A public transport authority needs a machine that cleans the hard floors of its stations and terminals. Night crews are short, and passengers now walk on floors that are still wet. It wants an autonomous floor scrubber-dryer that picks up litter, scrubs and dries in one pass. A standing operator must also be able to drive it, because crews still handle spills and awkward corners by hand.

The machine works among the public, on wet floors with detergent and grit. It must stop for people, and also when it touches something. Bids are compared on cost over ten years, so cleaning staff must be able to change brushes and drying blades without tools.

The docks are already installed. They give 48 V through two supply contacts, 319 and 391 mm above the floor, and two signal contacts at 345 and 365 mm.

The maker is a sheet-metal and welding shop that assembles cleaning machines. No single tool may cost more than EUR 20,000.

| Need | Target or limit |
|---|---|
| Quantity | 300 a year |
| Price | up to EUR 45,000 |
| Scrubbed path | at least 750 mm |
| Working speed | 1 m/s |
| Water | 150 L clean; at least 120 L dirty |
| Brush load on the floor | adjustable, to at least 50 kg |
| Running time | 4 h |
| Rider | 80 kg; standing place bears 1000 N |
| Ramp | 8 degrees, full, with or without rider |
| Turning | within a 2.5 m aisle |
| Length, width, height | 1700, 1200, 1700 mm |
| Dry mass | up to 400 kg |
| Safety | IEC 60335-2-72, IEC 63327 |

---

I start from the loaded weight. With 350 kg dry, 150 kg of water and an 80 kg rider, the machine weighs 580 kg, or 5.7 kN. On an 8 degree ramp it needs 5690 × sin 8° = 790 N at the tyre, before rolling drag. The other hard cases are a wheel striking a kerb, a rider on the rear edge of the standing place, and suction on the dirty-water tank when its hose blocks.

**Wheels, water and the 2.5 m aisle**

One wheel in front drives and steers, and two idle wheels stand behind. Two driven rear wheels would grip better under a rider, but they need a second motor, gearbox, brake and controller, and the price cap counts against that. The ramp asks for them all the same. The front wheel turns 93 degrees each way, so the machine can pivot about the middle of its rear axle. The bumper's corner is then farthest out, at √(205² + 871²) + 181 = 1076 mm, which makes a circle of 2.15 m.

That circle also settles the brushes. The rear tyres stand 456 mm apart, so a single 750 mm disc can't pass between them, and its front edge would lie some 650 mm ahead of them. Only 540 mm lie between the tyres and the steered wheel's sweep, and sweeping up litter takes 240 of that. Moving the front wheel 350 mm forward would open the circle to about 2.8 m. Two discs side by side leave a streak between them. I therefore use two side discs of 240 mm and a centre disc of 376 mm behind them, which together scrub 850 mm. A 340 mm roller runs ahead and sweeps litter into a drawer.

The tanks are stacked, clean below and dirty above. Placed one behind the other, they would move 150 kg about 0.35 m as the water passes through, and change the front wheel's load by some 0.66 kN. Stacking keeps that load steadier, at the price of a higher centre of mass. Tipping, in a bend and across the ramp with the upper tank full, isn't worked out yet; it must be before release, and may limit the speed in bends. The battery sits low at the rear, under a step in the clean tank.

**The front wheel**

The bought wheel drive gives 110 N m, which is 880 N at a radius of 125 mm, and 1760 N at its peak. It is bolted to a one-sided fork, so that the tyre comes off sideways. If the wheel carries half the weight, 2.85 kN acts 61 mm from the middle of the fork's leg. Over a section of 164 by 10 mm that is 64 MPa. A side force of 1760 N at the ground, 241 mm below the leg's bend, adds 155, and S355 bears both. The kingpin narrows to 35 mm at the lower bearing. The same side force, 301 mm below, bends it with 126 MPa. Two taper roller bearings take this.

Turning the loaded wheel on the spot, on a dry floor that grips well, needs about 2850 × 0.7 × 0.025 = 50 N m. The servo gives 75 N m through its 32:1 gearbox and an 80:18 gear pair. A kerb blow, taken as 1760 N at the tyre's rim and doubled, may add 2 × 1760 × 0.125 = 440 N m to the servo's peak of 150. That puts 7.9 kN on the steering stop at radius 75, or 39 MPa of shear in its 16 mm pin.

**Weight on the brushes, blades on the floor**

Four parallel arms of 250 mm keep the brush deck level. One self-locking actuator lifts it: an estimated 33 kg of deck asks 324 × 250/175 = 460 N of its 1500 N. A rigid push would make the brush load depend on every bump, so the actuator's upper pin floats on two springs. Stretched by 10 to 30 mm, they raise the load from 33 kg to between 49 and 60 kg. The deck can sink 18 mm as the bristles wear.

The centre disc needs about 245 N × 0.3 × 0.157 m = 11.5 N m, if it bears 25 kg. Its motor gives 14 N m.

The squeegee trails on a yoke that swings 20 degrees each way, so it follows the machine through bends. A cable lifts it and goes slack when it is down, and two castors then set how far the blades bend. Its rear blade is 989 mm wide, against a scrubbed path of 850.

**Steel, skins and tanks under the tool limit**

The frame is laser-cut, bent and welded steel, nearly all S235, which is the shop's own trade and needs no dies, only a welding jig. Two 50 by 30 by 3 mm box rails carry it. Even with the whole weight at mid-wheelbase they see 5690 × 782/4/2/5685 = 98 MPa. The deck and the squeegee's beam stand in detergent, so they are stainless.

The large covers are vacuum-formed from 4 mm ABS. Injection moulds of that size would break the EUR 20,000 limit. Forming asks for generous radii, open shapes and a routed edge. Most small covers and the cups that hide the screws are injection moulded: 44 cups a machine is 13,200 a year, enough to pay for small moulds.

The tanks are rotationally moulded polyethylene. At 18 kPa, suction pulls on the upper tank's 0.63 by 0.7 m floor with about 8 kN, so seven posts hold floor and roof apart, and ribs and two ties stiffen the walls. Both tanks are bolted to the bulkhead only, through slots, and lean on foam behind, because moulded tanks vary in size and grow when warm.

**The rider and the public**

The standing place folds up on two 12 mm pins. With 1000 N at its rear edge over one rib, the pin sees 1000 × 339/75 = 4.5 kN. That is 47 MPa on a bronze bush good for 120; a corner adds about an eighth.

Safety lasers look forward and back. Below the front one a sprung bumper gives 40 mm, and its switches trip after 8. It must also bear a foot, which I take as 300 N; near a corner of the hoop that puts about 340 N on one rod, and bends it at its guide with 340 × 94/170 = 188 MPa. Stainless 304 yields at about 200, so a thicker rod has to be worked out. Motors, drives, lasers, actuators and battery are bought, so spares stay available.

**Leads, assembly and service**

Power runs under one edge of the floor and most signals along the other. The wheel's cable hangs in a free loop between two clips, and the suction hose has slack for the squeegee's swing. The frame is welded and coated first. Steering, rear wheels, bumper and battery follow, then the deck and squeegee, each built on a bench. Electrics go on the bulkhead before the finished tanks are lowered in. Walls, console and covers close the machine.

Disc brushes hang on magnets. The roller comes out after two thumb screws, and ten more hold the blades.

**Against the brief**

- Path: met, 850 mm. Side and centre discs overlap by only 3 mm, and on a 1 m curve a streak of about 4 mm opens on the outer side.
- Litter in the same pass: missed beside the roller, which sweeps only 340 mm of the path. The roller and its drawer must grow to the path's 850 mm; motor, deck weight and running time then have to be worked out again.
- Drying in the same pass: to be tested. The rear blade reaches 70 mm beyond the path on each side.
- Speed: met, 76 rpm on a 250 mm wheel is 1.0 m/s.
- Water: 150 L clean and about 134 L dirty by design, to be confirmed by filling. The upper tank can fill first if little water stays on the floor.
- Brush load: about 60 kg, to be tested.
- Running time: to be tested. 5760 Wh over 4 h allows 1440 W, while brushes and fan alone are rated at 1750 W, so they must run well below rating. Traction and electronics come on top, so the power must be summed before release, and the battery enlarged if need be.
- Rider: met. A load on a rear corner gives 53 MPa on a bush, and bends the 8 mm steel rib with 1130 × 204/(8 × 35.5²/6) = 137 MPa. The stop at its heel sees 5108 × 43/(8 × 30²/6) = 183 MPa; S235 yields at 235.
- Ramp: missed with a rider. The motor's force is enough, with its peak covering rolling drag, but I estimate that a friction of 0.6 holds only about 6 degrees. Driverless with clean water, 8 degrees needs about 0.43. Both are to be tested. The rear wheels must be driven and braked too: with all three gripping, 8 degrees needs only tan 8° = 0.14. Their size, weight and cost have to be worked out.
- Turning: met by size, 2.15 m. Facing a wall, the front laser's 0.4 m field bars forward travel, so the pivot must be finished in reverse.
- Stopping for people: missed beside the nose in a pivot. The steel beside the front laser hides the nose's flanks from it, so each side needs a safety laser whose field covers its part of the bumper's circle and stops the pivot both ways. Their places have to be worked out: under the floor's edge, the side shells would hang into their view. Ahead: to be tested, wet and downhill. Slowing to 0.3 m/s between the laser's two fields takes 580 × (1² − 0.3²)/(2 × 0.8) = 330 N, before reaction time and slope.
- Size: met, 1470 by 1031 by 1504 mm.
- Dry mass: met as modelled, 350 kg by sum, to be weighed. All changes together may add 50 kg at most.
- Dock: heights met, by all four strips. They lie 46 mm behind the bumper's front, so the buyer must say whether the docks' contacts reach that far.
- Tool-free changes: met. The centre disc is 80 mm tall, as much as the deck lifts, so one side disc and its guard, which a knob holds, come off first.
- Stopping on touch: to be tested in front; missed at the flanks and the rear, which have no touch switch. Pressure-sensitive edges must cover flanks, tread and the squeegee's ends and back, which strikes first in reverse when the tread is folded up, and stop travel both ways; their stopping distance has to be tested.
- Safety standards: to be tested. The bumper is the tight point. From 0.3 m/s, to which the laser must first have slowed the machine, a 50 ms reaction leaves 17 mm, which asks for 1.5 kN of braking and good grip. With all three wheels braked it needs a friction of 0.27; if wet floors give less, the bumper needs more travel.
- Price, ten-year cost and tool limit: not costed. Formed covers and a frame without dies serve them, but the driven rear wheels and the side lasers count against the price.
- Quantity: the processes suit 300 a year.
- Detergent and grit: to be tested. The sealing of motors and lasers isn't shown, and must be agreed with their makers.
- Autonomy: to be tested. Sensors and computer are drawn; the driving software has yet to be settled.

I haven't put these four changes, or the bumper's thicker rods, into the model below yet. All hold up its release: the rods and three of the changes keep people from harm, and the brief asks for the fourth, the longer roller.

design.py (build123d, millimetres) builds the pieces and their assembly, and ends with product, the parts list, where each made piece names the folder of its shop programs. Its other words: bodies: what moves as one, the first standing still; joins: how the copies of a body hold; joints: a tree, each at 0 in the pose drawn; stops: copies that meet at the end of a range; loops: pins that close a linkage; couples: gears, screws, belts and cables; rolls: how it runs on the floor; springs: their two ends; cables: drawn only; order: each copy with the way it comes from, and how far; show: about six seconds of the product at work; along: threaded on before the wire is fixed; carries: the load of its use; yearly: how many are made in a year; spec: the ratings, loads, sizes and flows of such a product; drives: what moves each axis; tools: tool points with their payload; tolerances: datums, sizes and fits that matter, by piece. Part 1 of 6:

FILE: design.py
"""Autonomous stand-on floor scrubber-dryer, 48 V. It faces -y and stands on one driven, steered wheel and two idle ones."""

import functools
import math
from contextlib import contextmanager

from build123d import *


X, Y, Z = Vector(1, 0, 0), Vector(0, 1, 0), Vector(0, 0, 1)
sin, cos, tan = (lambda a, f=f: f(math.radians(a)) for f in (math.sin, math.cos, math.tan))
asin = lambda ratio: math.degrees(math.asin(ratio))


def at(x, y, z, way=Z, along=None):
    """A place whose z axis points along way."""
    return Plane((x, y, z), x_dir=along, z_dir=way).location


def other_side(place):
    """The same place across the robot's middle plane."""
    plane, flip = Plane(place), lambda v: Vector(-v.X, v.Y, v.Z)
    return Plane(flip(plane.origin), x_dir=-flip(plane.x_dir), z_dir=flip(plane.z_dir)).location


def both(*places):
    return [*places, *map(other_side, places)]


def ring(centre, diameter, count, start=0):
    return [centre * Rot(0, 0, start + 360 * k / count) * Pos(diameter / 2, 0, 0) for k in range(count)]


def grid(centre, across, along):
    return [centre * Pos(i * across / 2, j * along / 2, 0) for i in ((-1, 1) if across else (0,)) for j in ((-1, 1) if along else (0,))]


def lifted(places, height):
    return [place * Pos(0, 0, height) for place in places]


def normal(place):
    return Plane(place).z_dir


FLIP = Rot(180, 0, 0)

# ---------------------------------------------------------------- sizes: the body
SKIN = 4  # formed covers
SEAM_X, SIDE_LEAN = 279, 2  # the plane in which the face meets the side shells
FACE_LEAN, TOP_SLOPE, REAR_LEAN = 7.2, 8, 6
SIDE = at(SEAM_X, 0, 0, (cos(SIDE_LEAN), 0, sin(SIDE_LEAN)), Y)  # x rearward, y up, z outward
FACE = Pos(0, -601, 450) * Rot(90 - FACE_LEAN, 0, 0)  # x across, y up the face, z forward
TOP = Pos(0, -290, 1202) * Rot(TOP_SLOPE, 0, 0)
REAR = at(0, 385, 305, (0, cos(REAR_LEAN), -sin(REAR_LEAN)), -X)

CROWN, BROW_R, BROW_START, BELT_TOP, FACE_BOTTOM = 680, 213, 608, -48, 268
BROW_TURN = 90 - FACE_LEAN - TOP_SLOPE
BELT = FACE * Pos(0, BELT_TOP, 0) * Rot(FACE_LEAN, 0, 0)  # the upright band under the face
FACE_DEPTH, FACE_TRIM = 195, [(0, -607, FACE_BOTTOM), (268, -552, FACE_BOTTOM), (240.5, -484, 1048), (232.5, -306, 1290)]
EYE_X, EYE_HEIGHT, EYE_R, EYE_WIDTH, EYE_GAP = 106, 437, 89, 24, 0.18
FACE_CAMERA = FACE * Pos(0, 610, -21) * Rot(41, 0, 0)
DOCK = at(0, -632, 355, -Y, X)
STRIP_LENGTH, STRIP_T, STRIP_SINK, STRIP_SCREW_PITCH, STRIP_ROWS = 172, 8, 8, 120, {24: (36, -36), 12: (10, -10)}
DOCK_CAMERA = DOCK * Pos(0, 98, -22) * Rot(-42, 0, 0)
DOCK_TAB = DOCK_CAMERA * Pos(0, 0, -28.5)
HOOD = at(0, -420, 1257, -Y, X)
HOOD_OUTSIDE = [(-4, 108, 55, 52), (-45, 106.5, 52, 51), (-80, 103, 42, 49), (-98, 88, 26, 44)]  # depth, half width, top, corner radius
HOOD_INSIDE = [(-4, 105, 52, 49), (-44.6, 103.5, 49, 48), (-78.8, 100.2, 39.3, 46), (-95, 86.7, 25, 42)]
MOULD_R, MOUTH_LAND = 1.5, 1  # the mouldings' inside corners, half their wall, and the land at the rim of the hood's mouth
HOOD_FOOT, FOOT_BACK, FOOT_T, FOOT_GAP = (212, 128), 8, 5, 1  # the top of the bevelled plinth round the hood, its offset to the rear, its height, and the seam between the two
BROW_POD = at(0, -508, 1146, -Y, X)

SHELL_R, SHELL_SINK = 140, 46  # the shell's rounded edge, about a line that lies so far inside the seam
SHELL_TOP = SHELL_R - SHELL_SINK
FRONT_EDGE = Pos(-414, 470, -SHELL_SINK) * Rot(0, 0, -6.5)  # y runs up the front edge
TOP_EDGE = Pos(-290, 1068, -SHELL_SINK) * Rot(0, 0, TOP_SLOPE - 90)  # y runs back along the top edge
BOTTOM_EDGE = Pos(0, 295, -SHELL_SINK) * Rot(0, 0, 90)  # y runs forward along the bottom edge
CAP_START, CAP_END = 40, 490
BAND_TOP = [(520, 1216), (CAP_START, 1142)]
SHELL_TRIM = [(CAP_START, 1300), BAND_TOP[1], (-366, 1066, 85), (-452, 311, 95), (405, 330), (405, 262, 30), (335, 200, 20), (262, 200), (258, 219, 8), (-250, 207, 40), (-385, 140)]
LIGHT_LENGTH, LIGHT_WIDTH, TRIM_T = 480, 22, 2
WALL_T, WALL_GAP, WALL_ROLL, WALL_LIP = 2.5, 9.5, 55, 30
WALL_OUT = SHELL_TOP - SKIN - WALL_GAP
PANEL_HEIGHT, PANEL_BEVEL, MEDAL_R, CUP_SEAT, CUP_FLOOR = 37, 40, 135, 8 - WALL_T, 8
CUP_RIM = Plane((0, 0, PANEL_HEIGHT / 2), z_dir=(PANEL_HEIGHT, 0, PANEL_BEVEL))
PANEL_OUTLINE = [(-365, 380, 70), (400, 396, 60), (492, 480, 60), (484, 1152, 60), (-285, 1006, 70)]
PANEL_TOP = WALL_OUT + PANEL_HEIGHT
MEDAL = (-3, 720)
FLANK = SIDE * Pos(412, 980, PANEL_TOP)
FLANK_CAMERA = FLANK * Pos(-11.4, 0, 24.3) * Rot(0, -65, 0) * Rot(0, 0, -90)
CAMERA_WINDOW = (91, 26)
PANE, PANE_T = (97, 31), 1.5  # black, but clear to the cameras' infrared; bonded all round, it sheds the water that runs down
FLANK_TAB, FLANK_WAY = FLANK_CAMERA * Pos(0, 0, -28.2), FLANK * Pos(17, 36, 0)
CONSOLE_Z, BRIDGE_TOP = 1386, -8
CONSOLE_FRONT = at(0, 134, CONSOLE_Z, (0, -cos(2), sin(2)), X)
CONSOLE_SLOPE = Pos(0, 388, CONSOLE_Z) * Rot(-40, 0, 0)
LID_TOP, LID_RIM, LID_REAR = 60, 8, 412
LIDAR = Pos(0, 196, CONSOLE_Z)
HANDWHEEL = Pos(137, 346, CONSOLE_Z)


def on_face(x, height, frame=FACE):
    return frame * Pos(0, height, -CROWN) * Rot(0, asin(x / CROWN), 0) * Pos(0, 0, CROWN)


def on_brow(x, angle, further=0):
    return on_face(x, further, FACE * Pos(0, BROW_START, -BROW_R) * Rot(-angle, 0, 0) * Pos(0, 0, BROW_R))


def on_shell(edge, run, angle):
    return SIDE * edge * Pos(0, run, 0) * Rot(0, -angle, 0) * Pos(0, 0, SHELL_R)


def on_side(y, z, out):
    return SIDE * Pos(y, z, out)


def on_bevel(edge, run):
    """The foot of a screw cup in the middle of the side panel's bevel; its x points outward."""
    a, b = (Vector(PANEL_OUTLINE[k % len(PANEL_OUTLINE)][:2]) for k in (edge, edge + 1))
    turn = math.degrees(math.atan2(b.Y - a.Y, b.X - a.X))
    return on_side(a.X, a.Y, WALL_OUT) * Rot(0, 0, turn - 90) * Pos(-PANEL_BEVEL / 2, run, 0)


FACE_SCREWS = both(on_face(230, 0), on_face(230, 565), on_brow(222, BROW_TURN, 11))
EYES = both(on_face(EYE_X, EYE_HEIGHT))
EYE_BOARD_SIZE, EYE_BOARD_DROP, EYE_POST_PITCH, POST_LENGTH = (180, 110), 57, 90, 20
EYE_POSTS = [post * FLIP for eye in EYES for post in grid(eye * Pos(0, -EYE_BOARD_DROP, -SKIN), 0, EYE_POST_PITCH)]
FILL_PORT, BROW_WAY = on_brow(0, 68), on_brow(0, 28)
FRONT_SONARS = both(on_face(195, -76, BELT))
SIDE_SONARS = [on_shell(BOTTOM_EDGE, run, 7) * Rot(0, 0, 90) for run in (205, -102)]
FLANK_SONAR = on_side(420, 845, PANEL_TOP) * Rot(0, 0, 90)
SONAR_PITCH, SONAR_D, BEZEL, BEZEL_T, BEZEL_R = 26, 22, (76, 48), 6, 5
BEZEL_HOLE = SONAR_D + 0.4  # both transducers pass, though their pitch scatters; the adhesive fills the gap
LIGHT = on_shell(FRONT_EDGE, 242, 35) * Rot(0, 0, 90)
OVAL_SCREWS = [on_shell(FRONT_EDGE, -22, 46), on_shell(FRONT_EDGE, 482, 48), on_shell(TOP_EDGE, 55, 42)]
SHELL_SCREWS = [on_shell(FRONT_EDGE, 198, 19), on_shell(TOP_EDGE, 312, 24), *(on_side(y, 297 + k * 3, SHELL_TOP) for k, y in enumerate((-350, -150, 40, 142, 378)))]
CAP_SCREWS = [on_shell(TOP_EDGE, 362, 24), on_shell(TOP_EDGE, 740, 44)]
COVER_SCREWS = OVAL_SCREWS + SHELL_SCREWS + CAP_SCREWS
WELL_D, OVAL_WELL, WELL_WALL, WELL_FLOOR, WELL_SEAT = 14, 25, 1.5, -6, -8  # the screws lie sunk in wells
PANEL_CUPS = [on_bevel(4, 140), on_bevel(4, 495), on_bevel(3, 65), on_bevel(3, 330), on_bevel(3, 600), on_bevel(0, 205), on_bevel(0, 665)]
FLANK_SCREWS = [FLANK * Pos(20.5, y, -SKIN) * FLIP for y in (-12, 12)]
LID_TABS = both(TOP * Pos(120, -6, LID_RIM) * Rot(70, 0, 0) * Pos(0, 32, 0.1))
STRIP_SCREWS = [place * FLIP for rows in STRIP_ROWS.values() for y in rows for place in grid(DOCK * Pos(0, y, -STRIP_SINK - 3), STRIP_SCREW_PITCH, 0)]
STRIP_SCREW_DEPTH, TERMINAL_DEPTH = 6.1, 4.5  # blind holes in the strips' backs, without the drill's point
TERMINALS, TERMINAL_LENGTH = [DOCK * Pos(42, y, 2 - STRIP_SINK) * FLIP for y in STRIP_ROWS[24]], 18

# ---------------------------------------------------------------- sizes: frame and housing
FLOOR_Z, FLOOR_T, FLOOR_END, RAIL_START = 305, 5, 415, -520
RAIL_X, RAIL_W, RAIL_H, RAIL_WALL = 195, 30, 50, 3
UNDER = FLOOR_Z - FLOOR_T
RAIL_IN, RAIL_OUT, RAIL_Z = RAIL_X - RAIL_W / 2, RAIL_X + RAIL_W / 2, UNDER - RAIL_H / 2
FLOOR = Pos(0, 0, FLOOR_Z)
DOUBLER, DOUBLER_T = Pos(0, 0, UNDER), 10
LUG_T, PIN_D, BUSH_D, BEARING_PRESS = 8, 12, 14, 0.024
BUSH_COLLAR, WELDED_GAP, LINK_GAP = 1, 2, 1.5  # beside a link: room for a bush's collar, the coat and the plate's tolerance; between two weldments, for theirs too
GRIP, LONG_GRIP, CLEVIS_GRIP = 2 * LUG_T + WELDED_GAP + 0.5, 3 * LUG_T + 2 * LINK_GAP + 0.5, 3 * LUG_T + 2 * WELDED_GAP + 0.5
CLINCH = {6: 8.7}  # the holes of self-clinching nuts
WALL = on_side(0, 0, WALL_OUT)
WALL_INSIDE = on_side(0, 0, WALL_OUT - WALL_T)
BULKHEAD_DEPTH, BULKHEAD_T, BULKHEAD_TOP = 257, 3, 803
BULKHEAD = FACE * Pos(0, 0, -BULKHEAD_DEPTH)
BRIDGE = TOP * Pos(0, 0, BRIDGE_TOP)
BRACKET = Pos(0, 0, CONSOLE_Z - SKIN)
NOSE, NOSE_T, CHIN_T, CHIN_R = Pos(0, 0, 172), 5, 15, 12
APRON = at(57, -573, 236, (sin(11), -cos(11), 0), (cos(11), sin(11), 0))
WALL_SCREWS = [*(on_side(y, 274, WALL_OUT) for y in (-290, -60, 200, 330)),
               *(on_side(-337 + (z - 305) * tan(FACE_LEAN), z, WALL_OUT) for z in (450, 680, 910)),
               *(on_side(364 + (z - 305) * tan(REAR_LEAN), z, WALL_OUT) for z in (500, 790, 1080))]
WALL_LIP_FACE = on_shell(TOP_EDGE, 0, WALL_ROLL) * Pos(0, 0, -SKIN - WALL_GAP)
BRIDGE_SCREWS = [WALL_LIP_FACE * Pos(-17, run, WALL_T) for run in (480, 700)]
CHIN_SCREWS = both(*(Pos(x, y, -NOSE_T) * NOSE * FLIP for x, y in ((70, -598), (230, -560))))
LOW_LIDAR, REAR_LIDAR = Pos(0, -570, UNDER), FLOOR * Pos(-287, 495, 0) * FLIP  # the second stands on an ear of the floor and looks back over the tread, 390 above the ground
DRAIN_WAY, DRAIN_WAY_D = FLOOR * Pos(-265, 426, 0), 48  # the drain hose passes through that ear, in a grommet
LOW_LIDAR_SCREWS, REAR_LIDAR_SCREWS = (grid(lidar * Pos(0, 0, FLOOR_T), 44, 0) for lidar in (LOW_LIDAR, REAR_LIDAR))
FLOOR_WAYS = [FLOOR * Pos(x, y, 0) for x, y in ((-155, -505), (155, -505), (285, -420), (-285, -420), (298, 300), (-298, 300), (240, -400), (298, 345), (290, -383))]
# A tray under the gap between face and lid keeps water off the electrics. It falls to two slots and drains behind the bulkhead
TRAY_HEIGHT, WAY_HEIGHT, TRAY_SIZE, TRAY_T, TRAY_DRAIN = 757, 776, (472, 70, 8), 1.5, (60, 8)
TRAY = BULKHEAD * at(0, TRAY_HEIGHT, 0, -Y, X)  # its underside; y runs forward
TRAY_DRAINS = grid(BULKHEAD * Pos(0, TRAY_HEIGHT + TRAY_T + TRAY_DRAIN[1] / 2, 0), 220, 0)
BULKHEAD_WAYS = [BULKHEAD * Pos(x, WAY_HEIGHT, 0) for x in (-185, 185)]
REAR_WAY, GROMMET_D = REAR * Pos(300, 120, 0), 28

# ---------------------------------------------------------------- sizes: steering and traction
WHEEL_D, WHEEL_W, STEER_RANGE = 250, 80, 93
STEER = Pos(0, -410, 0)
FRONT_AXLE = STEER * at(0, 0, WHEEL_D / 2, X, Y)
FORK, FORK_T, FORK_LEG, FORK_W = STEER * Pos(0, 0, 266), 10, -66, 164
HOUSING = STEER * FLOOR
MODULE, GEAR_TEETH, PINION_TEETH, GEAR_T, PINION_T, BACKLASH = 2.5, 80, 18, 14, 22, 0.2
SHIELD_T, SHIELD_R, PINION_DROP = 2, 108, 36  # a disc under the gear, a ring round it and a box round the pinion keep fingers out
GEAR = FORK * Pos(0, 0, SHIELD_T)
SERVO = HOUSING * Pos(MODULE * (GEAR_TEETH + PINION_TEETH) / 2, 0, 0)
PINION = SERVO * Pos(0, 0, -PINION_DROP)
SHAFT_THREAD, SHAFT_THREAD_DEPTH = 6, 16  # the centre hole DIN 332-2 of the gearboxes' shafts, 19 and 20 across
SHAFT_WASHER_T = 4
DRIVE_SCREWS = ring(FRONT_AXLE * Pos(0, 0, FORK_LEG) * FLIP, 140, 6)
WHEEL_SCREWS = ring(FRONT_AXLE * Pos(0, 0, 33), 112, 5)
CLIP_REACH, CLIP_HEIGHT = 16, 9  # from a cable clip's screw to its cable
CABLE_X, CABLE_CLIPS = FORK_LEG - CLIP_HEIGHT, [at(150, -345, UNDER - DOUBLER_T, -Z, X), STEER * at(FORK_LEG, 68, 212, -X, Z)]
GEAR_SCREWS = ring(GEAR * Pos(0, 0, GEAR_T), 80, 4, 45)
HOUSING_SCREWS = ring(HOUSING * Pos(0, 0, 12), 102, 4, 45)
SERVO_SCREWS = ring(SERVO * Pos(0, 0, 10), 100, 4, 45)
ENCODER = HOUSING * Pos(0, 0, 115)
ENCODER_SCREWS = ring(ENCODER * Pos(0, 0, 4), 71, 3, 30)
STOP_R, SWITCH_R, FLAG_D = 75, 72, 14
SWITCH_GAP = 1  # from each proximity switch, whose range is 2, to the steel that it sees; set by its thread
STOP_HEAD_D, STOP_HEAD_H, STOP_SHANK_D, STOP_PRESS, STOP_CHAMFER = 25, 7, 16, 0.03, 0.5  # the stop pin in the gear
STOP_T, STOP_W, STOP_ARC, STOP_PLAY, OVERTRAVEL = 6, 20, 35, 1, 2.3  # the two lugs that it meets, so many degrees past the range
GEAR_STOP = GEAR * Pos(0, STOP_R, GEAR_T)
STEER_STOPS = [STEER * DOUBLER * Pos(0, 0, -DOUBLER_T - STOP_T / 2) * Rot(0, over, 0) * Rot(0, 0, 90 + STEER_RANGE + OVERTRAVEL) for over in (0, 180)]
STEER_SWITCHES = [STEER * Rot(0, 0, side * 25) * Pos(0, -SWITCH_R, GEAR.position.Z + GEAR_T + SWITCH_GAP) for side in (1, -1)]

# ---------------------------------------------------------------- sizes: rear wheels, platform, bumper
REAR_D, REAR_Y, HUB_D, AXLE_PLATE_T = 220, 372, 100, 12
TYRE_PRESS, HUB_PRESS = 0.1, 0.01  # the tyre's steel band closes the hub's bearing seats by 0.03 more
STUBS = both(at(RAIL_OUT + AXLE_PLATE_T, REAR_Y, REAR_D / 2, X, Y))
RIB_X = 167
PLATFORM_PIN = at(RIB_X + WELDED_GAP + LUG_T, 445, 282, X, Y)
TREAD, PLATFORM_FOLD, HEEL_Z = Pos(0, 0, 303), 88, 200
PLATFORM_CATCH = REAR * Pos(0, 305, 0)
MAT = TREAD * Pos(0, 662, 0)
HOOP, HOOP_D, HOOP_HALF, HOOP_R, HOOP_DEPTH = Pos(0, -664, 149), 32, 370, 165, 324
BUMPER_RODS = both(HOOP * at(180, HOOP_D / 2, 0, Y, X))
HOOP_ENDS = both(HOOP * at(HOOP_HALF, HOOP_DEPTH, 0, Y, X))
PLUG_SCREWS, PLUG_LENGTH = both(HOOP * Pos(HOOP_HALF, HOOP_DEPTH - 30, HOOP_D / 2)), 40
BUMPER_TRAVEL, SPRING_FITTED, GUIDE_LENGTH = 40, 70, 70
ROD_CLIP = 8 + SPRING_FITTED + GUIDE_LENGTH
BUMPER_COLLARS = [part * Pos(0, 0, ROD_CLIP + 1.5) for part in BUMPER_RODS]
COLLAR_D, COLLAR_SCREW = 22, at(0, 12, 6, Y)
BUMPER_SWITCHES = [Pos(0, 6, COLLAR_D / 2 + SWITCH_GAP) * Pos(collar.position) for collar in BUMPER_COLLARS]

# ---------------------------------------------------------------- sizes: brush deck
DECK, DECK_T = Pos(0, 0, 116), 4
ARM, DECK_LIFT, ARM_SPACING, TOWER_X = 250, 80, 58, 222
WEAR = 18  # the deck sinks so far, as the bristles wear, before its skids bear
HANGER_X = TOWER_X + 2 * (WELDED_GAP + LUG_T)
ARM_DROOP = asin(DECK_LIFT / ARM)
LOWER_ARM = at(TOWER_X + WELDED_GAP + LUG_T, -235, 220, X, Y) * Rot(0, 0, -ARM_DROOP)  # x runs along the arm
UPPER_ARM = Pos(0, 0, ARM_SPACING) * LOWER_ARM
HANGER_PINS = [arm * Pos(0, 0, LUG_T + WELDED_GAP) for arm in (LOWER_ARM, UPPER_ARM)]
TOWER_PINS = [arm * Pos(ARM, 0, -2 * LUG_T - WELDED_GAP) * FLIP for arm in (LOWER_ARM, UPPER_ARM)]
TUBE_AT, TUBE_D, LEVER_TIP, ACTUATOR_X = 35, 30, (-175, -14), -145
LEVER = LOWER_ARM * Pos(0, 0, ACTUATOR_X - LUG_T / 2 - LINK_GAP - LOWER_ARM.position.X)
LEVER_PIN = at(*(LEVER * Pos(*LEVER_TIP, LUG_T + LINK_GAP + BUSH_COLLAR)).position, X, Y)
# The actuator's top pin floats in a slot, hung on two springs. Of its 100 of stroke, 55 lift the deck, 13 follow the wear, and 10 to 30 stretch the springs.
# That raises the brush load from the deck's own 33 kgf to between 49 and 60, and always leaves the deck 14 to sink and 28 to rise.
ACTUATOR_LENGTH, LIFT_STROKE, WEAR_STROKE, FLOAT = 290, 55, 13, 50
DECK_SPRING_D, DECK_SPRING_WIRE, DECK_SPRING_FITTED = 32, 3.6, 131  # each pulls with 77 N at rest and 255 at the slot's end
ACTUATOR_PIN = Pos(0, 0, ACTUATOR_LENGTH) * LEVER_PIN
ACTUATOR = Pos(ACTUATOR_X, LEVER_PIN.position.Y, LEVER_PIN.position.Z)
CLIP_OUT, HOOK_OUT, HOOK_DROP = 14.5, 32, 4.55 + DECK_SPRING_WIRE / 2
SPRING_PINS = [ACTUATOR * at(0, 0, ACTUATOR_LENGTH + up, X, Y) for up in (0, DECK_SPRING_FITTED - 2 * HOOK_DROP)]
DECK_SPRINGS = [place * Rot(0, 0, 90) for place in grid(ACTUATOR * Pos(0, 0, ACTUATOR_LENGTH - HOOK_DROP), 2 * HOOK_OUT, 0)]
POD, GUARD_R, GUARD_ARC, SIDE_BRUSH_D, CENTRE_BRUSH_D = Pos(305, 100, 0), 133, 88, 240, 376  # they scrub a lane of 850
DISCS = [POD * DECK * Rot(0, 0, 124), other_side(POD) * DECK * Rot(0, 0, 56), Pos(0, 165, 0) * DECK * Rot(0, 0, 180)]
DISC_MOTOR_HOLES = [Pos(24, 20, 0), Pos(24, -20, 0), Pos(85, 0, 0)]
DISC_SCREWS = [motor * hole * Pos(0, 0, -DECK_T) * FLIP for motor in DISCS for hole in DISC_MOTOR_HOLES]
HUB_LOW, HUB_T, HUB_KEYWAY = -50, 20, 6.1  # a sliding fit on the 6 key, with room for the zinc; a disc is only ever driven one way
BRUSH_MAGNETS = ring(Pos(0, 0, HUB_LOW - 4), 56, 3)
SKIRT_Z = 54
GUARD_STUD, TAB_T = Pos(108, 0, 0) * DECK, 3  # from the pod's middle: with its knob slackened, a guard slides off with its skirt
SKIRT_SCREWS = [POD * Rot(0, 0, angle) * at(GUARD_R + 2, 0, SKIRT_Z, X, Z) for angle in (-76, 0, 76)]
ROLLER_D, ROLLER_HALF, CHEEK_X = 110, 170, 178
ROLLER = at(0, -170, ROLLER_D / 2, X, Y)
ROLLER_MOTOR = at(DECK_T - CHEEK_X, -125, 150, -X, -Y)
ROLLER_MOTOR_SCREWS = ring(ROLLER_MOTOR * Pos(0, 0, DECK_T), 48, 4, 25)
ROLLER_BEARINGS = both(ROLLER * Pos(0, 0, CHEEK_X))
ROLLER_BEARING_SCREWS = [screw for bearing in ROLLER_BEARINGS for screw in grid(bearing * Pos(0, 0, 8), 53, 0)]
BELT_X, PULLEY_D, SMALL_PULLEY_D = -202, 51, 17  # toothed, 3 mm pitch, 54 and 18 teeth
BELT_GUARD = at(-CHEEK_X, 0, 0, -X, -Y)
GUARD_SCREWS = [BELT_GUARD * Pos(x, y, 3) for x, y in ((113, 68), (201, 103))]
SKID_D, DECK_LOW = 50, WEAR + 4  # nothing but skids, skirts, bristles and the hopper's rubber ramp hangs lower
SKIDS = both(at(CHEEK_X, -238, SKID_D / 2 + WEAR, X, Y))
IDLER_SCREWS = [DECK * Pos(200, y, 0) for y in (-180, -130)]
# The hopper is a drawer behind the roller, which sweeps up a rubber ramp and over its sill. Two magnets hold it home; it pulls out to the right with the deck up or down
HOPPER_HALF, HOPPER_FRONT, HOPPER_REAR, HOPPER_T, HOPPER_SILL, HOPPER_HEIGHT = CHEEK_X - DECK_T, -107, -42, 1.5, 16, 86
CRADLE, CRADLE_T, CRADLE_FRONT = Pos(0, 0, DECK_LOW), 2, -116
HOPPER = CRADLE * Pos(0, (HOPPER_FRONT + HOPPER_REAR) / 2, CRADLE_T)
HOPPER_KNOB = HOPPER * at(HOPPER_HALF, 0, 50, X, Y)
HOPPER_MAGNETS = [at(-CHEEK_X, -66, z, X) for z in (48, 88)]
SPRAY_BAR, SPRAY_HALF = at(0, 42, 106, X, Y), 290
# The water valve rides on the deck, over the spray bar, and feeds it by an elbow that is welded into the bar's top
DECK_VALVE, PORT_HEIGHT = DECK * Pos(-26, SPRAY_BAR.position.Y, 0) * Rot(0, 0, 90), 20
SPRAY_ELBOW, ELBOW_STUB, ELBOW_REACH = DECK * Pos(80, SPRAY_BAR.position.Y, -DECK_T), 8, 40
SPRAY_INLET = SPRAY_ELBOW * at(-ELBOW_REACH, 0, DECK_T + PORT_HEIGHT, -X)

# ---------------------------------------------------------------- sizes: squeegee
SWING, SWING_RANGE = Pos(0, 400, 0), 20
LINK, CABLE_TRAVEL, CABLE_RATIO = 125, [-64, 28], 0.5  # degrees of the links for a millimetre of cable; the squeegee can sink 22 below a flat floor
WIRE_D, SHEATH_D, CABLE_EYE = 2, 5, at(4, 538, 136, X, Y)
SHEATH_ENDS = [at(85, 387, 276, Y), at(0, 500, 232, (0, -sin(20), cos(20)), X)]  # in the cross member and in the yoke's arm
YOKE_PINS = [at(1.5 * LUG_T + LINK_GAP, 440, z, X, Y) for z in (150, 200)]
CARRIER_PINS = [pin * Pos(LINK, 0, 0) for pin in YOKE_PINS]
BEAM, BEAM_T, BEAM_ARC = Pos(0, -212, 112), 4, 32  # at the centre of its curve
FRONT_RIB_R, REAR_RIB_R, RIB_T, BLADE_T, BAND_T, BLADE_HEIGHT = 862, 887, 3, 4, 2, 72
BLADE_BEND, BLADE_WEAR, END_CLEAR = 4, 10, 2  # under worn blades the beam's steel ends still clear the floor
NOTCH_W, NOTCH_HEIGHT = 4, BLADE_WEAR + 6  # in the front blade
BLADE_ANGLES = (-29, -15, 0, 15, 29)
FRONT_BAND_SCREWS = [BEAM * Rot(0, 0, a) * at(0, FRONT_RIB_R - BLADE_T - BAND_T, -19, -Y) for a in BLADE_ANGLES]
REAR_BAND_SCREWS = [BEAM * Rot(0, 0, a) * at(0, REAR_RIB_R + RIB_T + BLADE_T + BAND_T, -19, Y) for a in BLADE_ANGLES]
MOUNT_STUDS = both(BEAM * Rot(0, 0, -8.5) * Pos(0, 876, 0))
# The beam rolls on a pin along the travel, and stands on two castors. Their stems are screwed through its arms and locked by knobs: as drawn the blades bend 4, and 10 of wear can be taken up
ROLL_PIN, ROLL_HUB, ROLL_RANGE, HORN = at(0, 638, 134, Y, X), 36, 3, 30
ROLL_GRIP = 2 * LUG_T + 2 * LINK_GAP + ROLL_HUB + 0.5
ROLL_ENDS = [ROLL_PIN * Pos(0, 0, -LUG_T - LINK_GAP), ROLL_PIN * Pos(0, 0, -LUG_T - LINK_GAP - ROLL_HUB) * FLIP]
SUPPORT_ARMS, ARM_T, ARM_REACH = both(BEAM * Rot(0, 0, -21.5) * Pos(0, 876, 0)), 6, 70
CASTORS = [Pos(0, 0, -10) * Pos((arm * Pos(0, ARM_REACH, 0)).position) for arm in SUPPORT_ARMS]
CASTOR_D, CASTOR_AXLE = 40, at(0, 16, -38, X, Y)
# The upper link is a turnbuckle, which sets the blades' pitch: a turn of its sleeve tilts them by 2.9 degrees
BALL_W, BALL_SPACER = 12, 4
PITCH_BALLS = [at((LUG_T + BALL_W) / 2 + BALL_SPACER, *tuple(pin.position)[1:], X, Y) for pin in (YOKE_PINS[1], CARRIER_PINS[1])]
END_ROLLERS = both(Pos(468, 560, 112))
SUCTION_STUB = BEAM * Pos(0, 876, 0) * Rot(0, 60, 0)
CABLE_ACTUATOR = Pos(SHEATH_ENDS[0].position.X, 170, UNDER) * FLIP

# ---------------------------------------------------------------- sizes: tanks and plumbing
TANK_SIDE, TANK_SPLIT, TANK_TOP, COLLAR = 64, 775, 1168, 6  # 150 L of clean water below, up to the overflow; above, 134 L up to the float switch and 145 up to the roof
CLEAN_WALL, RECOVERY_WALL, PIPE_D, BOSS_D = 8, 9, 40, 22
TANK_FALL, GUTTER_Y, GUTTER_FOOT, GUTTER_DEPTH = 1, 300, 375, 40  # the recovery tank's floor falls to a gutter along its rear wall


def tank_split(y):
    return TANK_SPLIT - y * tan(TANK_FALL)


GUTTER_Z = tank_split(GUTTER_Y) - GUTTER_DEPTH
POST_HEIGHT, POST_LEAN = 404, 9.5  # the posts hold floor and roof apart against 18 kPa of suction; the front two lean out past the neck
TANK_POSTS = [Pos(0, 130, tank_split(130) + 0.4), *both(Pos(100, -70, tank_split(-70) + 3.7) * Rot(0, POST_LEAN, 0), *(Pos(165, y, tank_split(y) + 0.4) for y in (110, 275)))]
# The tanks are screwed to the bulkhead alone, through upright slots, and lean on foam behind: they may be 1% off size, and grow when warm.
TANK_SLOT, TANK_SLACK = 19, 12
TANK_FRONT = BULKHEAD * Pos(0, 0, -BULKHEAD_T - COLLAR)
TANK_REAR = REAR * Pos(0, 0, -WALL_T - TANK_SLACK)
TANK_BUFFERS = [place * FLIP for y in (365, 720) for place in grid(REAR * Pos(0, y, -WALL_T), 300, 0)]
# The recovery tank's walls bear the suction by ribs: a waist across front and rear, whose roots two ties hold apart, and upright ones in the sides.
# With the hose blocked they give 4 at most, at 5 MPa.
RIB_DEPTH, RIB_ROOT, TIE_PITCH, TIE_LENGTH = 20, 60, 170, 672
REAR_WAIST = TANK_REAR * Pos(0, 620, 0)
FRONT_WAIST = TANK_FRONT * Pos(0, 585, 0)
TANK_TIES = grid(REAR_WAIST * Pos(0, 0, 4 - RIB_DEPTH), TIE_PITCH, 0)
SIDE_RIBS, SIDE_RIB, SIDE_RIB_DEPTH = both(*(on_side(y, 985, TANK_SIDE) for y in (-130, 20, 170, 320))), (16, 340), 28
BAY_TOP, BAY_FRONT = 585, 112
NECK, NECK_SIZE, MOUTH = TOP * Pos(0, 232, 14), (260, 290), (200, 170)
# The cover is screwed down on two bosses of the neck itself, which leave 6 of its gasket's 9: the seal doesn't depend on how high the tank stands.
COVER_INSERTS, COVER_T, GASKET_T = grid(NECK, 0, 236), 3, 9
CLEAN_INSERTS, RECOVERY_INSERTS = (both(TANK_FRONT * Pos(205, y, 0)) for y in (280, 440))
# The fan stands on a closed pot on the tank's roof. It draws through a pipe from the neck, 55 above the highest water, where the float cage is pushed on under the cover.
POT, POT_D, POT_HEIGHT = Pos(-55, 275, TANK_TOP), 140, 54
FAN = POT * Pos(0, 0, POT_HEIGHT)
INTAKE, INTAKE_LENGTH = POT * at(0, -50, 29, -Y, X), 235
INTAKE_PORT = at(INTAKE.position.X, NECK.position.Y + NECK_SIZE[1] / 2, INTAKE.position.Z, Y)
FAN_INSERTS, FAN_OUTLET = ring(POT, 180, 3), at(0, 0, 32, Y)
CLEAN_PORTS = [TANK_FRONT * Pos(-258, 290, 0), *both(FLOOR * Pos(-285, -295, 0) * FLIP)]  # fill, outlet, drain
FILL_TAIL = CLEAN_PORTS[0] * Pos(0, 0, COLLAR - 1)  # screwed in through the bulkhead, so that the tank goes in finished and comes out whole
OVERFLOW, OVERFLOW_HEIGHT = FLOOR * Pos(100, -240, 0), 457  # an open standpipe: it vents the clean tank, and spills under the machine what is filled too much
DRAIN_PORT, INLET_PORT = TANK_REAR * Pos(265, 476, 0), TANK_REAR * Pos(-45, 794, 0)
INLET_LENGTH = 454
# A clip on the rear wall, above the folded platform, keeps the suction hose off the rider and the tyre.
SUCTION_D, SUCTION_X, HOSE_CLIP_Y, HOSE_CLIP_REACH, HOSE_CLIP_HEIGHT = 44, -238, 480, 32, 25
HOSE_CLIP = REAR * Pos(SUCTION_X - HOSE_CLIP_REACH, HOSE_CLIP_Y, 0)
LEVEL_SWITCHES = [TANK_FRONT * Pos(x, y, 0) for x, y in ((-260, -55), (-205, 326), (235, 715))]  # clean low, clean full, dirty full
LEVEL_THREAD, PIPE_THREAD = 20, 26.4  # M20x1.5, whose core hole of 18.5 passes the float of 15; G3/4
COCK_OUTLET, STEM_D, STEM_END = CLEAN_PORTS[1] * at(0, 0, 33, -Y), 12, 27
BATTERY = FLOOR * Pos(0, 264, 0)
BATTERY_SCREWS = grid(BATTERY * Pos(0, 0, -FLOOR_T) * FLIP, 290, 150)
BATTERY_PLUG = BATTERY * at(296, 76, 195, Y, X)  # its handle stands out through the rear wall; pulled, it isolates the battery
BATTERY_PINS = grid(BATTERY_PLUG, 0, 28)

# ---------------------------------------------------------------- sizes: console and electrics
COLUMN_D = 36
COLUMN_SCREWS = ring(HANDWHEEL * Pos(0, 0, 5), 48, 3, 60)
SPINNER = HANDWHEEL * Pos(68, 0, 52)
PEDESTAL_HEIGHT = 62
PEDESTAL_SCREWS = ring(LIDAR * Pos(0, 0, -SKIN - 3) * FLIP, 102, 3, 30)
LIDAR_SCREWS = ring(LIDAR * Pos(0, 0, PEDESTAL_HEIGHT - 8) * FLIP, 60, 3)
SCREEN = CONSOLE_SLOPE * Pos(-85, 30, 0)
SCREEN_SCREWS = grid(SCREEN * Pos(0, 20, -SKIN) * FLIP, 120, 50)
STOP_BUTTONS = [CONSOLE_SLOPE * Pos(40, 62, 0), REAR * Pos(-190, 925, 0)]
SOUNDER = REAR * Pos(190, 925, 0)
RESET_BUTTON, DIRECTION_SWITCH, KEY_SWITCH = (CONSOLE_SLOPE * Pos(88 + 40 * k, 62, 0) for k in range(3))
HANDLE, HANDLE_PITCH = REAR * Pos(250, 720, 0), 160
HANDLE_SCREWS = grid(HANDLE * Pos(0, 0, -WALL_T) * FLIP, 0, HANDLE_PITCH)
LID_AXIS, LID_OPEN = TOP * at(0, 424, 58, X, Y), 103
HINGE_X = (-120, 120)
HINGE = LID_AXIS * Pos(0, 0, HINGE_X[1])
HINGE_LEAVES = [CONSOLE_FRONT * Pos(0, -98, 0), TOP * Pos(0, LID_REAR, LID_TOP) * Rot(-85, 0, 0) * Pos(0, 24, 0)]
HINGE_SCREWS = [[screw for x in HINGE_X for screw in grid(leaf * Pos(x, 0, -SKIN) * FLIP, pitch, 0)] for leaf, pitch in zip(HINGE_LEAVES, (44, 20))]
BOX, BOX_SIZE, BOX_T = BULKHEAD * Pos(0, 365, 0), (340, 170, 90), 1.5  # it holds only what stays cool
BOX_POSTS = grid(BOX * Pos(0, 0, BOX_T), BOX_SIZE[0] - 28, BOX_SIZE[1] - 28)
BOARD, BOARD_SIZE = BOX * Pos(68, 0, 10), (180, 110)
BOARD_SCREWS = grid(BOARD * Pos(0, 0, 1.6), BOARD_SIZE[0] - 10, BOARD_SIZE[1] - 10) + grid(BOARD * Pos(6, 0, 1.6), 0, BOARD_SIZE[1] - 10)
UNIT_FLANGE, SOCKET_HEIGHT, SOCKET_IN = 4, 6, 12
# Units on a base flange: place, width, height, depth, and what they are screwed to.
UNITS = {
    "Safety relay": (BOX * Pos(-100, 0, BOX_T), 120, 70, 70, "box"),
    "Computer": (BULKHEAD * Pos(-88, 700, 0), 150, 110, 55, "bulkhead"),
    "Converter": (BULKHEAD * Pos(90, 700, 0), 140, 60, 40, "bulkhead"),
    "Traction drive": (BULKHEAD * Pos(-15, 150, 0), 160, 110, 50, "bulkhead"),
    "Steering drive": (BULKHEAD * Pos(-115, 540, 0), 130, 80, 36, "bulkhead"),
    "Brush drive": (BULKHEAD * Pos(70, 550, 0), 200, 100, 46, "bulkhead"),
    "Main fuse": (BULKHEAD * Pos(255, 90, 0), 120, 50, 40, "bulkhead"),
    "Contactor": (BULKHEAD * Pos(275, 205, 0), 80, 50, 62, "bulkhead"),
    "Charge relay": (BULKHEAD * Pos(180, 195, 0), 70, 40, 44, "bulkhead"),
    "Precharge relay": (BULKHEAD * Pos(105, 195, 0), 70, 40, 44, "bulkhead"),
    "Board relay": (BULKHEAD * Pos(-256, 490, 0), 70, 40, 44, "bulkhead"),
    "Branch fuses": (BULKHEAD * Pos(250, 360, 0), 120, 70, 40, "bulkhead"),
    "Drive pedal": (TREAD * Pos(-100, 522, 0), 100, 96, 26, "tread"),
    "Water filter": (Pos(-287, -190, UNDER) * FLIP, 80, 56, 92, "floor"),
    "Water pump": (Pos(-287, -75, UNDER) * FLIP, 84, 90, 62, "floor"),
    "Water valve": (DECK_VALVE, 66, 40, 55, "deck"),
    "Cable actuator": (CABLE_ACTUATOR, 76, 200, 44, "floor"),
    "Drain valve": (REAR * Pos(265, 230, 0), 96, 60, 70, "rear"),
    "Silencer": (REAR * Pos(-FAN.position.X, 910, 0), 100, 150, 52, "rear"),
    "Charge socket": (REAR * Pos(-296, 90, 0) * Rot(0, 0, 90), 80, 50, 26, "rear"),
}
EXHAUST = UNITS["Silencer"][0] * Pos(0, 44, 0) * FLIP  # its tail, which reaches in through the rear wall


def unit_screws(name):
    place, width, height = UNITS[name][:3]
    return grid(place * Pos(0, 0, UNIT_FLANGE), width - 12, height - 20 if height > 70 else 0)


def screws_into(*hosts):
    return [screw for name, unit in UNITS.items() if unit[4] in hosts for screw in unit_screws(name)]


# ---------------------------------------------------------------- features that many pieces share
UP = (Align.CENTER, Align.CENTER, Align.MIN)
DOWN = (Align.CENTER, Align.CENTER, Align.MAX)
CUT = Mode.SUBTRACT
HERE = Location()


def outline(*corners):
    """A polygon; a corner's third number is its radius."""
    with BuildSketch() as sketch:
        Polygon(*(corner[:2] for corner in corners), align=None)
        for x, y, *radius in corners:
            if radius and radius[0]:
                fillet(sketch.vertices().sort_by_distance((x, y, 0))[0], radius[0])
    return sketch.sketch


def mirrored(*corners):
    """The corners of an outline's right half, from the bottom up, and those of its left half."""
    return [*corners, *((-x, *rest) for x, *rest in reversed(corners) if x)]

def rectangle(width, height, radius=0):
    return outline(*mirrored((width / 2, -height / 2, radius), (width / 2, height / 2, radius)))


def stadium(length, width):
    with BuildSketch() as sketch:
        SlotOverall(length, width)
    return sketch.sketch


def disc(diameter, bore=0):
    with BuildSketch() as sketch:
        Circle(diameter / 2)
        if bore:
            Circle(bore / 2, mode=CUT)
    return sketch.sketch


def hexagon(flats):
    with BuildSketch() as sketch:
        RegularPolygon(flats / 2, 6, major_radius=False)
    return sketch.sketch


def hull(*circles):
    """The outline stretched round two circles (x, y, diameter)."""
    (a, r), (b, s) = ((Vector(x, y), d / 2) for x, y, d in circles)
    way = (b - a).normalized()
    left, right = (way.rotate(Axis.Z, side * (90 - asin((r - s) / (b - a).length))) for side in (1, -1))
    return Face(Wire([Edge.make_line(a + right * r, b + right * s), Edge.make_three_point_arc(b + right * s, b + way * s, b + left * s),
                      Edge.make_line(b + left * s, a + left * r), Edge.make_three_point_arc(a + left * r, a - way * r, a + right * r)]))


def prism(sketch, z0, z1, frame=HERE, mode=Mode.ADD):
    """Extrudes a sketch from z0 to z1 of a frame."""
    add(frame * extrude(Pos(0, 0, z0) * sketch, z1 - z0, dir=Z, mode=Mode.PRIVATE), mode=mode)


def block(x0, x1, y0, y1, z0, z1, radius=0, mode=Mode.ADD):
    prism(rectangle(x1 - x0, y1 - y0, radius), z0, z1, Pos((x0 + x1) / 2, (y0 + y1) / 2, 0), mode)


def rod(diameter, z0, z1, frame=HERE, mode=Mode.ADD):
    with Locations(frame * Pos(0, 0, z0)):
        Cylinder(diameter / 2, z1 - z0, align=UP, mode=mode)


def turned(*corners, frame=HERE, mode=Mode.ADD):
    """Revolves a profile of (radius, z) about z."""
    revolve(frame * Plane.XZ.location * outline(*corners), Axis(frame.position, normal(frame)), mode=mode)


def holes(places, diameter, frame=HERE, depth=30, above=3):
    """Holes along the z axes of places, in a piece that stands at frame."""
    with Locations(*(frame.inverse() * place * Pos(0, 0, above) for place in places)):
        Cylinder(diameter / 2, depth + above, align=DOWN, mode=CUT)


def flange(a, b, angle, leg, t, radius, sheet=HERE):
    """Bends a leg down from the edge a to b of a sheet that lies left of that edge, between z = -t and 0. Gives the leg's end as a sheet."""
    along = (Vector(b) - Vector(a)).normalized()
    frame = sheet * Plane(Vector(a), x_dir=along.cross(Z), z_dir=-along).location
    way, onward, centre = Vector(sin(angle), cos(angle)), Vector(cos(angle), -sin(angle)), Vector(0, -radius - t)
    half = Vector(sin(angle / 2), cos(angle / 2))
    inner, outer = centre + way * radius, centre + way * (radius + t)
    corners = [outer, outer + onward * leg, inner + onward * leg, inner]
    section = Wire([Edge.make_three_point_arc((0, 0), centre + half * (radius + t), outer), *(Edge.make_line(p, q) for p, q in zip(corners, corners[1:])),
                    Edge.make_three_point_arc(inner, centre + half * radius, (0, -t)), Edge.make_line((0, -t), (0, 0))])
    prism(Face(section), -(Vector(b) - Vector(a)).length, 0, frame)
    return frame * Plane(corners[1], x_dir=onward, z_dir=way).location


def fold(target, frame, t, radius):
    """For a flange whose outside lies in the plane of target: its angle, and the point of its bend's start at a given y."""
    plane = Plane(frame.inverse() * target)
    n, angle = plane.z_dir, math.degrees(math.acos(plane.z_dir.Z))
    reach = n.dot(plane.origin) - (radius + t) * tan(angle / 2) * sin(angle)
    return angle, lambda y: ((reach - n.Y * y) / n.X, y)


def rolled(radius, t, start, end, z0, z1):
    """A strip rolled about z, from one angle to another."""
    revolve(Rot(0, 0, start) * Plane.XZ.location * outline((radius, z0), (radius + t, z0), (radius + t, z1), (radius, z1)), Axis.Z, end - start)


def faceted(facets, radius, wall=0):
    """A body bounded by the planes of facets, with rounded edges; with a wall, the room inside it."""
    with BuildPart() as body:
        Box(4000, 4000, 4000)
        for facet in facets:
            split(bisect_by=Plane(facet).offset(-wall), keep=Keep.BOTTOM)
        fillet(body.edges(), radius - wall)
    return body.part


def left_hand(make):
    with BuildPart() as part:
        add(make().mirror(Plane.YZ))
    return part.part


def pair(place):
    return grid(place, SONAR_PITCH, 0)


# ---------------------------------------------------------------- covers
@functools.cache
def face_body(wall=0):
    """What lies behind the face: a crowned section that runs up the belt and the face, and over the brow."""
    ease, place = BROW_R * tan(FACE_LEAN / 2), FACE.inverse() * BELT * Pos(0, -230, 0)
    with BuildSketch() as crown:
        add(Pos(0, -CROWN) * Rot(0, 0, 270) * disc(2 * (CROWN - wall)))
        Rectangle(600, 240, mode=Mode.INTERSECT)
    section = Plane.XZ.location * crown.sketch
    with BuildPart() as body:
        for run, turn in ((230 - ease, FACE_LEAN), (BROW_START - BELT_TOP - ease, BROW_TURN), (130, 0)):
            extrude(place * section, run, dir=Plane(place).y_dir)
            pivot = place * Pos(0, run, -BROW_R)
            if turn:
                revolve(place * Pos(0, run, 0) * section, Axis(pivot.position, -X), turn)
            place = pivot * Rot(-turn, 0, 0) * Pos(0, 0, BROW_R)
    return body.part


def camera_recess(wall=0):
    sides = both(at(82, 540, -5, (cos(25), 0, -sin(25))), at(66, 618, -4, (0.54, 0.54, -0.64)))
    lids = [at(0, 462, 0, (0, -sin(19), -cos(19))), FACE.inverse() * FACE_CAMERA * FLIP, Pos(0, 0, 40)]
    return faceted(sides + lids, 16, -wall)


def recessed_face(wall=0):
    with BuildPart() as body:
        add(face_body(wall))
        add(camera_recess(wall), mode=CUT)
        fillet(body.edges(Select.NEW), 2 * SKIN - wall)
    return body.part


def face_trim():
    """The face's outline, seen square on."""
    low, a, b, c = (Vector(tuple((FACE.inverse() * Pos(point)).position)[:2]) for point in FACE_TRIM)
    left = lambda p: Vector(-p.X, p.Y)
    with BuildSketch() as sketch:
        with BuildLine():
            ThreePointArc(left(a), low, a)
            Polyline(a, b, c, left(c), left(b), left(a))
        make_face()
    return sketch.sketch


def eye_shape(grow=0):
    with BuildSketch() as sketch:
        Circle(EYE_R + grow)
        Circle(EYE_R - EYE_WIDTH - grow, mode=CUT)
        split(bisect_by=Plane.XZ.offset(-grow), keep=Keep.TOP)
        fillet(sketch.vertices(), 3.5 + grow)
    return sketch.sketch


def face_windows():
    """Place, outline and depth of each opening that is routed in the face: eyes, camera, and the dock's way in."""
    return [*((eye, eye_shape(EYE_GAP), 12) for eye in EYES), (FACE * Pos(0, 611, 0), stadium(CAMERA_WINDOW[0], 22), 39), (FACE * Pos(0, BELT_TOP - 18, 0), rectangle(196, 164, 10), 28)]


def make_face_panel():
    with BuildPart() as face:
        add(recessed_face())
        add(recessed_face(SKIN), mode=CUT)
        prism(face_trim(), -FACE_DEPTH, 10, mode=Mode.INTERSECT)
        for place, shape, depth in face_windows():
            prism(shape, -depth, 5, FACE.inverse() * place, CUT)
        holes(FACE_SCREWS, WELL_D, FACE, 8)
        holes([hole for sonar in FRONT_SONARS for hole in pair(sonar)], SONAR_D + 0.1, FACE, 8)
        holes([BROW_WAY], 10, FACE, 8)
        holes([FILL_PORT], 32.1, FACE, 8)
    return face.part


def make_eye():
    with BuildPart() as eye:
        prism(disc(2 * CROWN, 2 * (CROWN - SKIN)), -20, 120, Pos(0, 0, -CROWN) * Rot(90, 0, 0))
        prism(eye_shape(), -20, 5, mode=Mode.INTERSECT)
    return eye.part


def crossing(first, second):
    """Where the y axes of two frames meet."""
    return tuple(Axis(first.position, Plane(first).y_dir).intersect(Plane(second.position, z_dir=Plane(second).x_dir)))[:2]


@functools.cache
def shell_body(wall=0):
    """What lies behind a side shell: the side's outline, rounded over toward the seam."""
    radius = SHELL_R - wall
    front, top, bottom = (edge * Pos(-radius, 0, 0) for edge in (FRONT_EDGE, TOP_EDGE, BOTTOM_EDGE))
    rear = Pos(CAP_END + 30 + radius, 0, 0)
    with BuildPart() as body:
        corners = (*crossing(front, bottom), radius + 58), (*crossing(bottom, rear), radius + 10), (*crossing(top, rear), radius + 10), (*crossing(top, front), radius + 40)
        prism(outline(*corners), -SHELL_SINK - 10, SHELL_TOP - wall)
        fillet(body.faces().sort_by(Axis.Z)[-1].edges(), radius)
        split(bisect_by=Plane.XY.offset(-12 if wall else 0))
    return body.part


def shell_trim():
    return outline(*SHELL_TRIM, (-700, 140), (-700, 1300))


def light_window():
    return stadium(LIGHT_LENGTH + 0.3, LIGHT_WIDTH + 0.3)


def well_outline(length, inset=0):
    return stadium(length - 2 * inset, WELL_D - 2 * inset) if length > WELL_D else disc(WELL_D - 2 * inset)


def well_room(length):
    with BuildPart() as room:
        extrude(well_outline(length, WELL_WALL), WELL_FLOOR, taper=1)
        rod(5.5, WELL_SEAT, WELL_FLOOR)
    return room.part


def make_screw_well(length):
    """A bonded cup whose rim lies in the shell's surface."""
    with BuildPart() as well:
        extrude(well_outline(length, 0.03), WELL_SEAT, taper=1)
        add(well_room(length), mode=CUT)
    return well.part


def make_side_shell():
    with BuildPart() as shell:
        add(shell_body())
        add(shell_body(SKIN), mode=CUT)
        prism(shell_trim(), -5, 120, mode=Mode.INTERSECT)
        prism(light_window(), -8, 3, SIDE.inverse() * LIGHT, CUT)
        holes(SHELL_SCREWS, WELL_D, SIDE, 8)
        for screw in OVAL_SCREWS:
            prism(well_outline(OVAL_WELL), -8, 3, SIDE.inverse() * screw, CUT)
        holes([hole for sonar in SIDE_SONARS for hole in pair(sonar)], SONAR_D + 0.1, SIDE, 8)
    return shell.part


def make_side_shell_left():
    return left_hand(make_side_shell)


def cap_trim():
    return outline(*BAND_TOP, (CAP_START, 1400), (BAND_TOP[0][0], 1400))


def make_rear_cap():
    with BuildPart() as cap:
        add(shell_body())
        add(shell_body(SKIN), mode=CUT)
        prism(cap_trim(), -5, 120, mode=Mode.INTERSECT)
        block(CAP_START + 1.5, CAP_END, 1000, 1400, -5, 120, mode=Mode.INTERSECT)
        holes(CAP_SCREWS, WELL_D, SIDE, 8)
    return cap.part


def make_rear_cap_left():
    return left_hand(make_rear_cap)


@functools.cache
def panel_body(wall=0, below=0):
    """The raised side panel, with the ring that is sunk round its medal."""
    taper = math.degrees(math.atan2(PANEL_BEVEL, PANEL_HEIGHT))
    top, ease = PANEL_TOP - wall, wall * tan(17.5)
    with BuildPart() as body:
        with BuildSketch(Plane.XY.offset(WALL_OUT - below)):
            add(outline(*PANEL_OUTLINE))
            if wall:
                offset(amount=below * tan(taper) - wall / cos(taper))
        extrude(amount=PANEL_HEIGHT - wall + below, taper=taper)
        fillet(body.faces().sort_by(Axis.Z)[-1].edges(), 12 - wall)
        turned((MEDAL_R + ease, top), (MEDAL_R - 10 + ease, top - 7), (MEDAL_R - 20 - ease, top - 7), (MEDAL_R - 30 - ease, top), frame=Pos(*MEDAL), mode=CUT)
        for height, radius in ((top, 16 - wall), (top - 7, 13 + wall)):
            fillet([edge for edge in body.edges().filter_by(GeomType.CIRCLE) if edge.is_closed and abs(edge.arc_center.Z - height) < 0.01], radius)
    return body.part


def panel_trim():
    with BuildSketch() as sketch:
        add(outline(*PANEL_OUTLINE))
        offset(amount=-2)
    return sketch.sketch


def make_side_panel():
    with BuildPart() as panel:
        add(panel_body())
        add(panel_body(SKIN, 3), mode=CUT)
        prism(panel_trim(), WALL_OUT + 0.2, PANEL_TOP + 1, mode=Mode.INTERSECT)
        holes([FLANK_WAY], 12, SIDE, 6)
        holes(PANEL_CUPS, 16.2, SIDE, 0, 40)
        holes(FLANK_SCREWS, 3.2, SIDE, 6, 1)
        holes(pair(FLANK_SONAR), SONAR_D + 0.1, SIDE, 6)
    return panel.part


def make_side_panel_left():
    return left_hand(make_side_panel)


def make_screw_cup():
    """A bonded well whose rim lies in the side panel's bevel."""
    with BuildPart() as cup:
        turned((2.75, CUP_SEAT), (7.8, CUP_SEAT), (8.15, 30), (6.15, 30), (5.8, CUP_FLOOR), (2.75, CUP_FLOOR))
        split(bisect_by=CUP_RIM, keep=Keep.BOTTOM)
    return cup.part


def console_body(wall=0):
    sides = both(TOP * Pos(229, 0, BRIDGE_TOP) * Rot(0, 68, 0))
    ends = [CONSOLE_FRONT, Pos(0, 0, CONSOLE_Z), CONSOLE_SLOPE, TOP * Pos(0, 778, BRIDGE_TOP) * Rot(-80, 0, 0), TOP * Pos(0, 0, -40) * FLIP]
    return faceted([TOP.inverse() * facet for facet in sides + ends], 9, wall)


def lid_body(wall=0):
    sides = both(Pos(229, 0, LID_RIM) * Rot(0, 66, 0), at(200, 9, LID_RIM, (0.5, -0.78, 0.38)))
    ends = [Pos(0, -6, LID_RIM) * Rot(70, 0, 0), Pos(0, 0, LID_TOP), Pos(0, LID_REAR, LID_TOP) * Rot(-85, 0, 0), Pos(0, 0, -20) * FLIP]
    return faceted(sides + ends, 10, wall)


def make_console():
    with BuildPart() as console:
        add(console_body())
        add(console_body(SKIN), mode=CUT)
        split(bisect_by=Plane.XY.offset(BRIDGE_TOP + 0.5))
        holes(COLUMN_SCREWS, 5.5, TOP, 10)
        holes(SCREEN_SCREWS, 4.5, TOP, 6)
        holes(PEDESTAL_SCREWS, 6.6, TOP, 12)
        holes([LIDAR], GROMMET_D + 2, TOP, 6)
        holes([HANDWHEEL], COLUMN_D + 0.5, TOP, 6)
        holes([STOP_BUTTONS[0], RESET_BUTTON, DIRECTION_SWITCH, KEY_SWITCH], 22.3, TOP, 6)
        holes([SCREEN * Pos(0, 20, 0)], 12, TOP, 6)
        holes(HINGE_SCREWS[0], 4.5, TOP, 6, 1)
    return console.part


def make_lid():
    with BuildPart() as lid:
        add(lid_body())
        add(lid_body(SKIN), mode=CUT)
        split(bisect_by=Plane.XY.offset(LID_RIM))
        holes(HINGE_SCREWS[1], 4.5, TOP, 6, 1)
    return lid.part


def make_lid_tab():
    with BuildPart() as tab:
        prism(rectangle(34, 30, 3), 0, 4)
    return tab.part


def make_light_bar():
    with BuildPart() as bar:
        prism(stadium(LIGHT_LENGTH, LIGHT_WIDTH), -SKIN, 0)
    return bar.part


def make_sonar_bezel():
    with BuildPart() as bezel:
        prism(stadium(*BEZEL), 0, BEZEL_T)
        fillet(bezel.faces().sort_by(Axis.Z)[-1].edges(), BEZEL_R)
        holes(pair(Pos(0, 0, BEZEL_T)), BEZEL_HOLE)
    return bezel.part
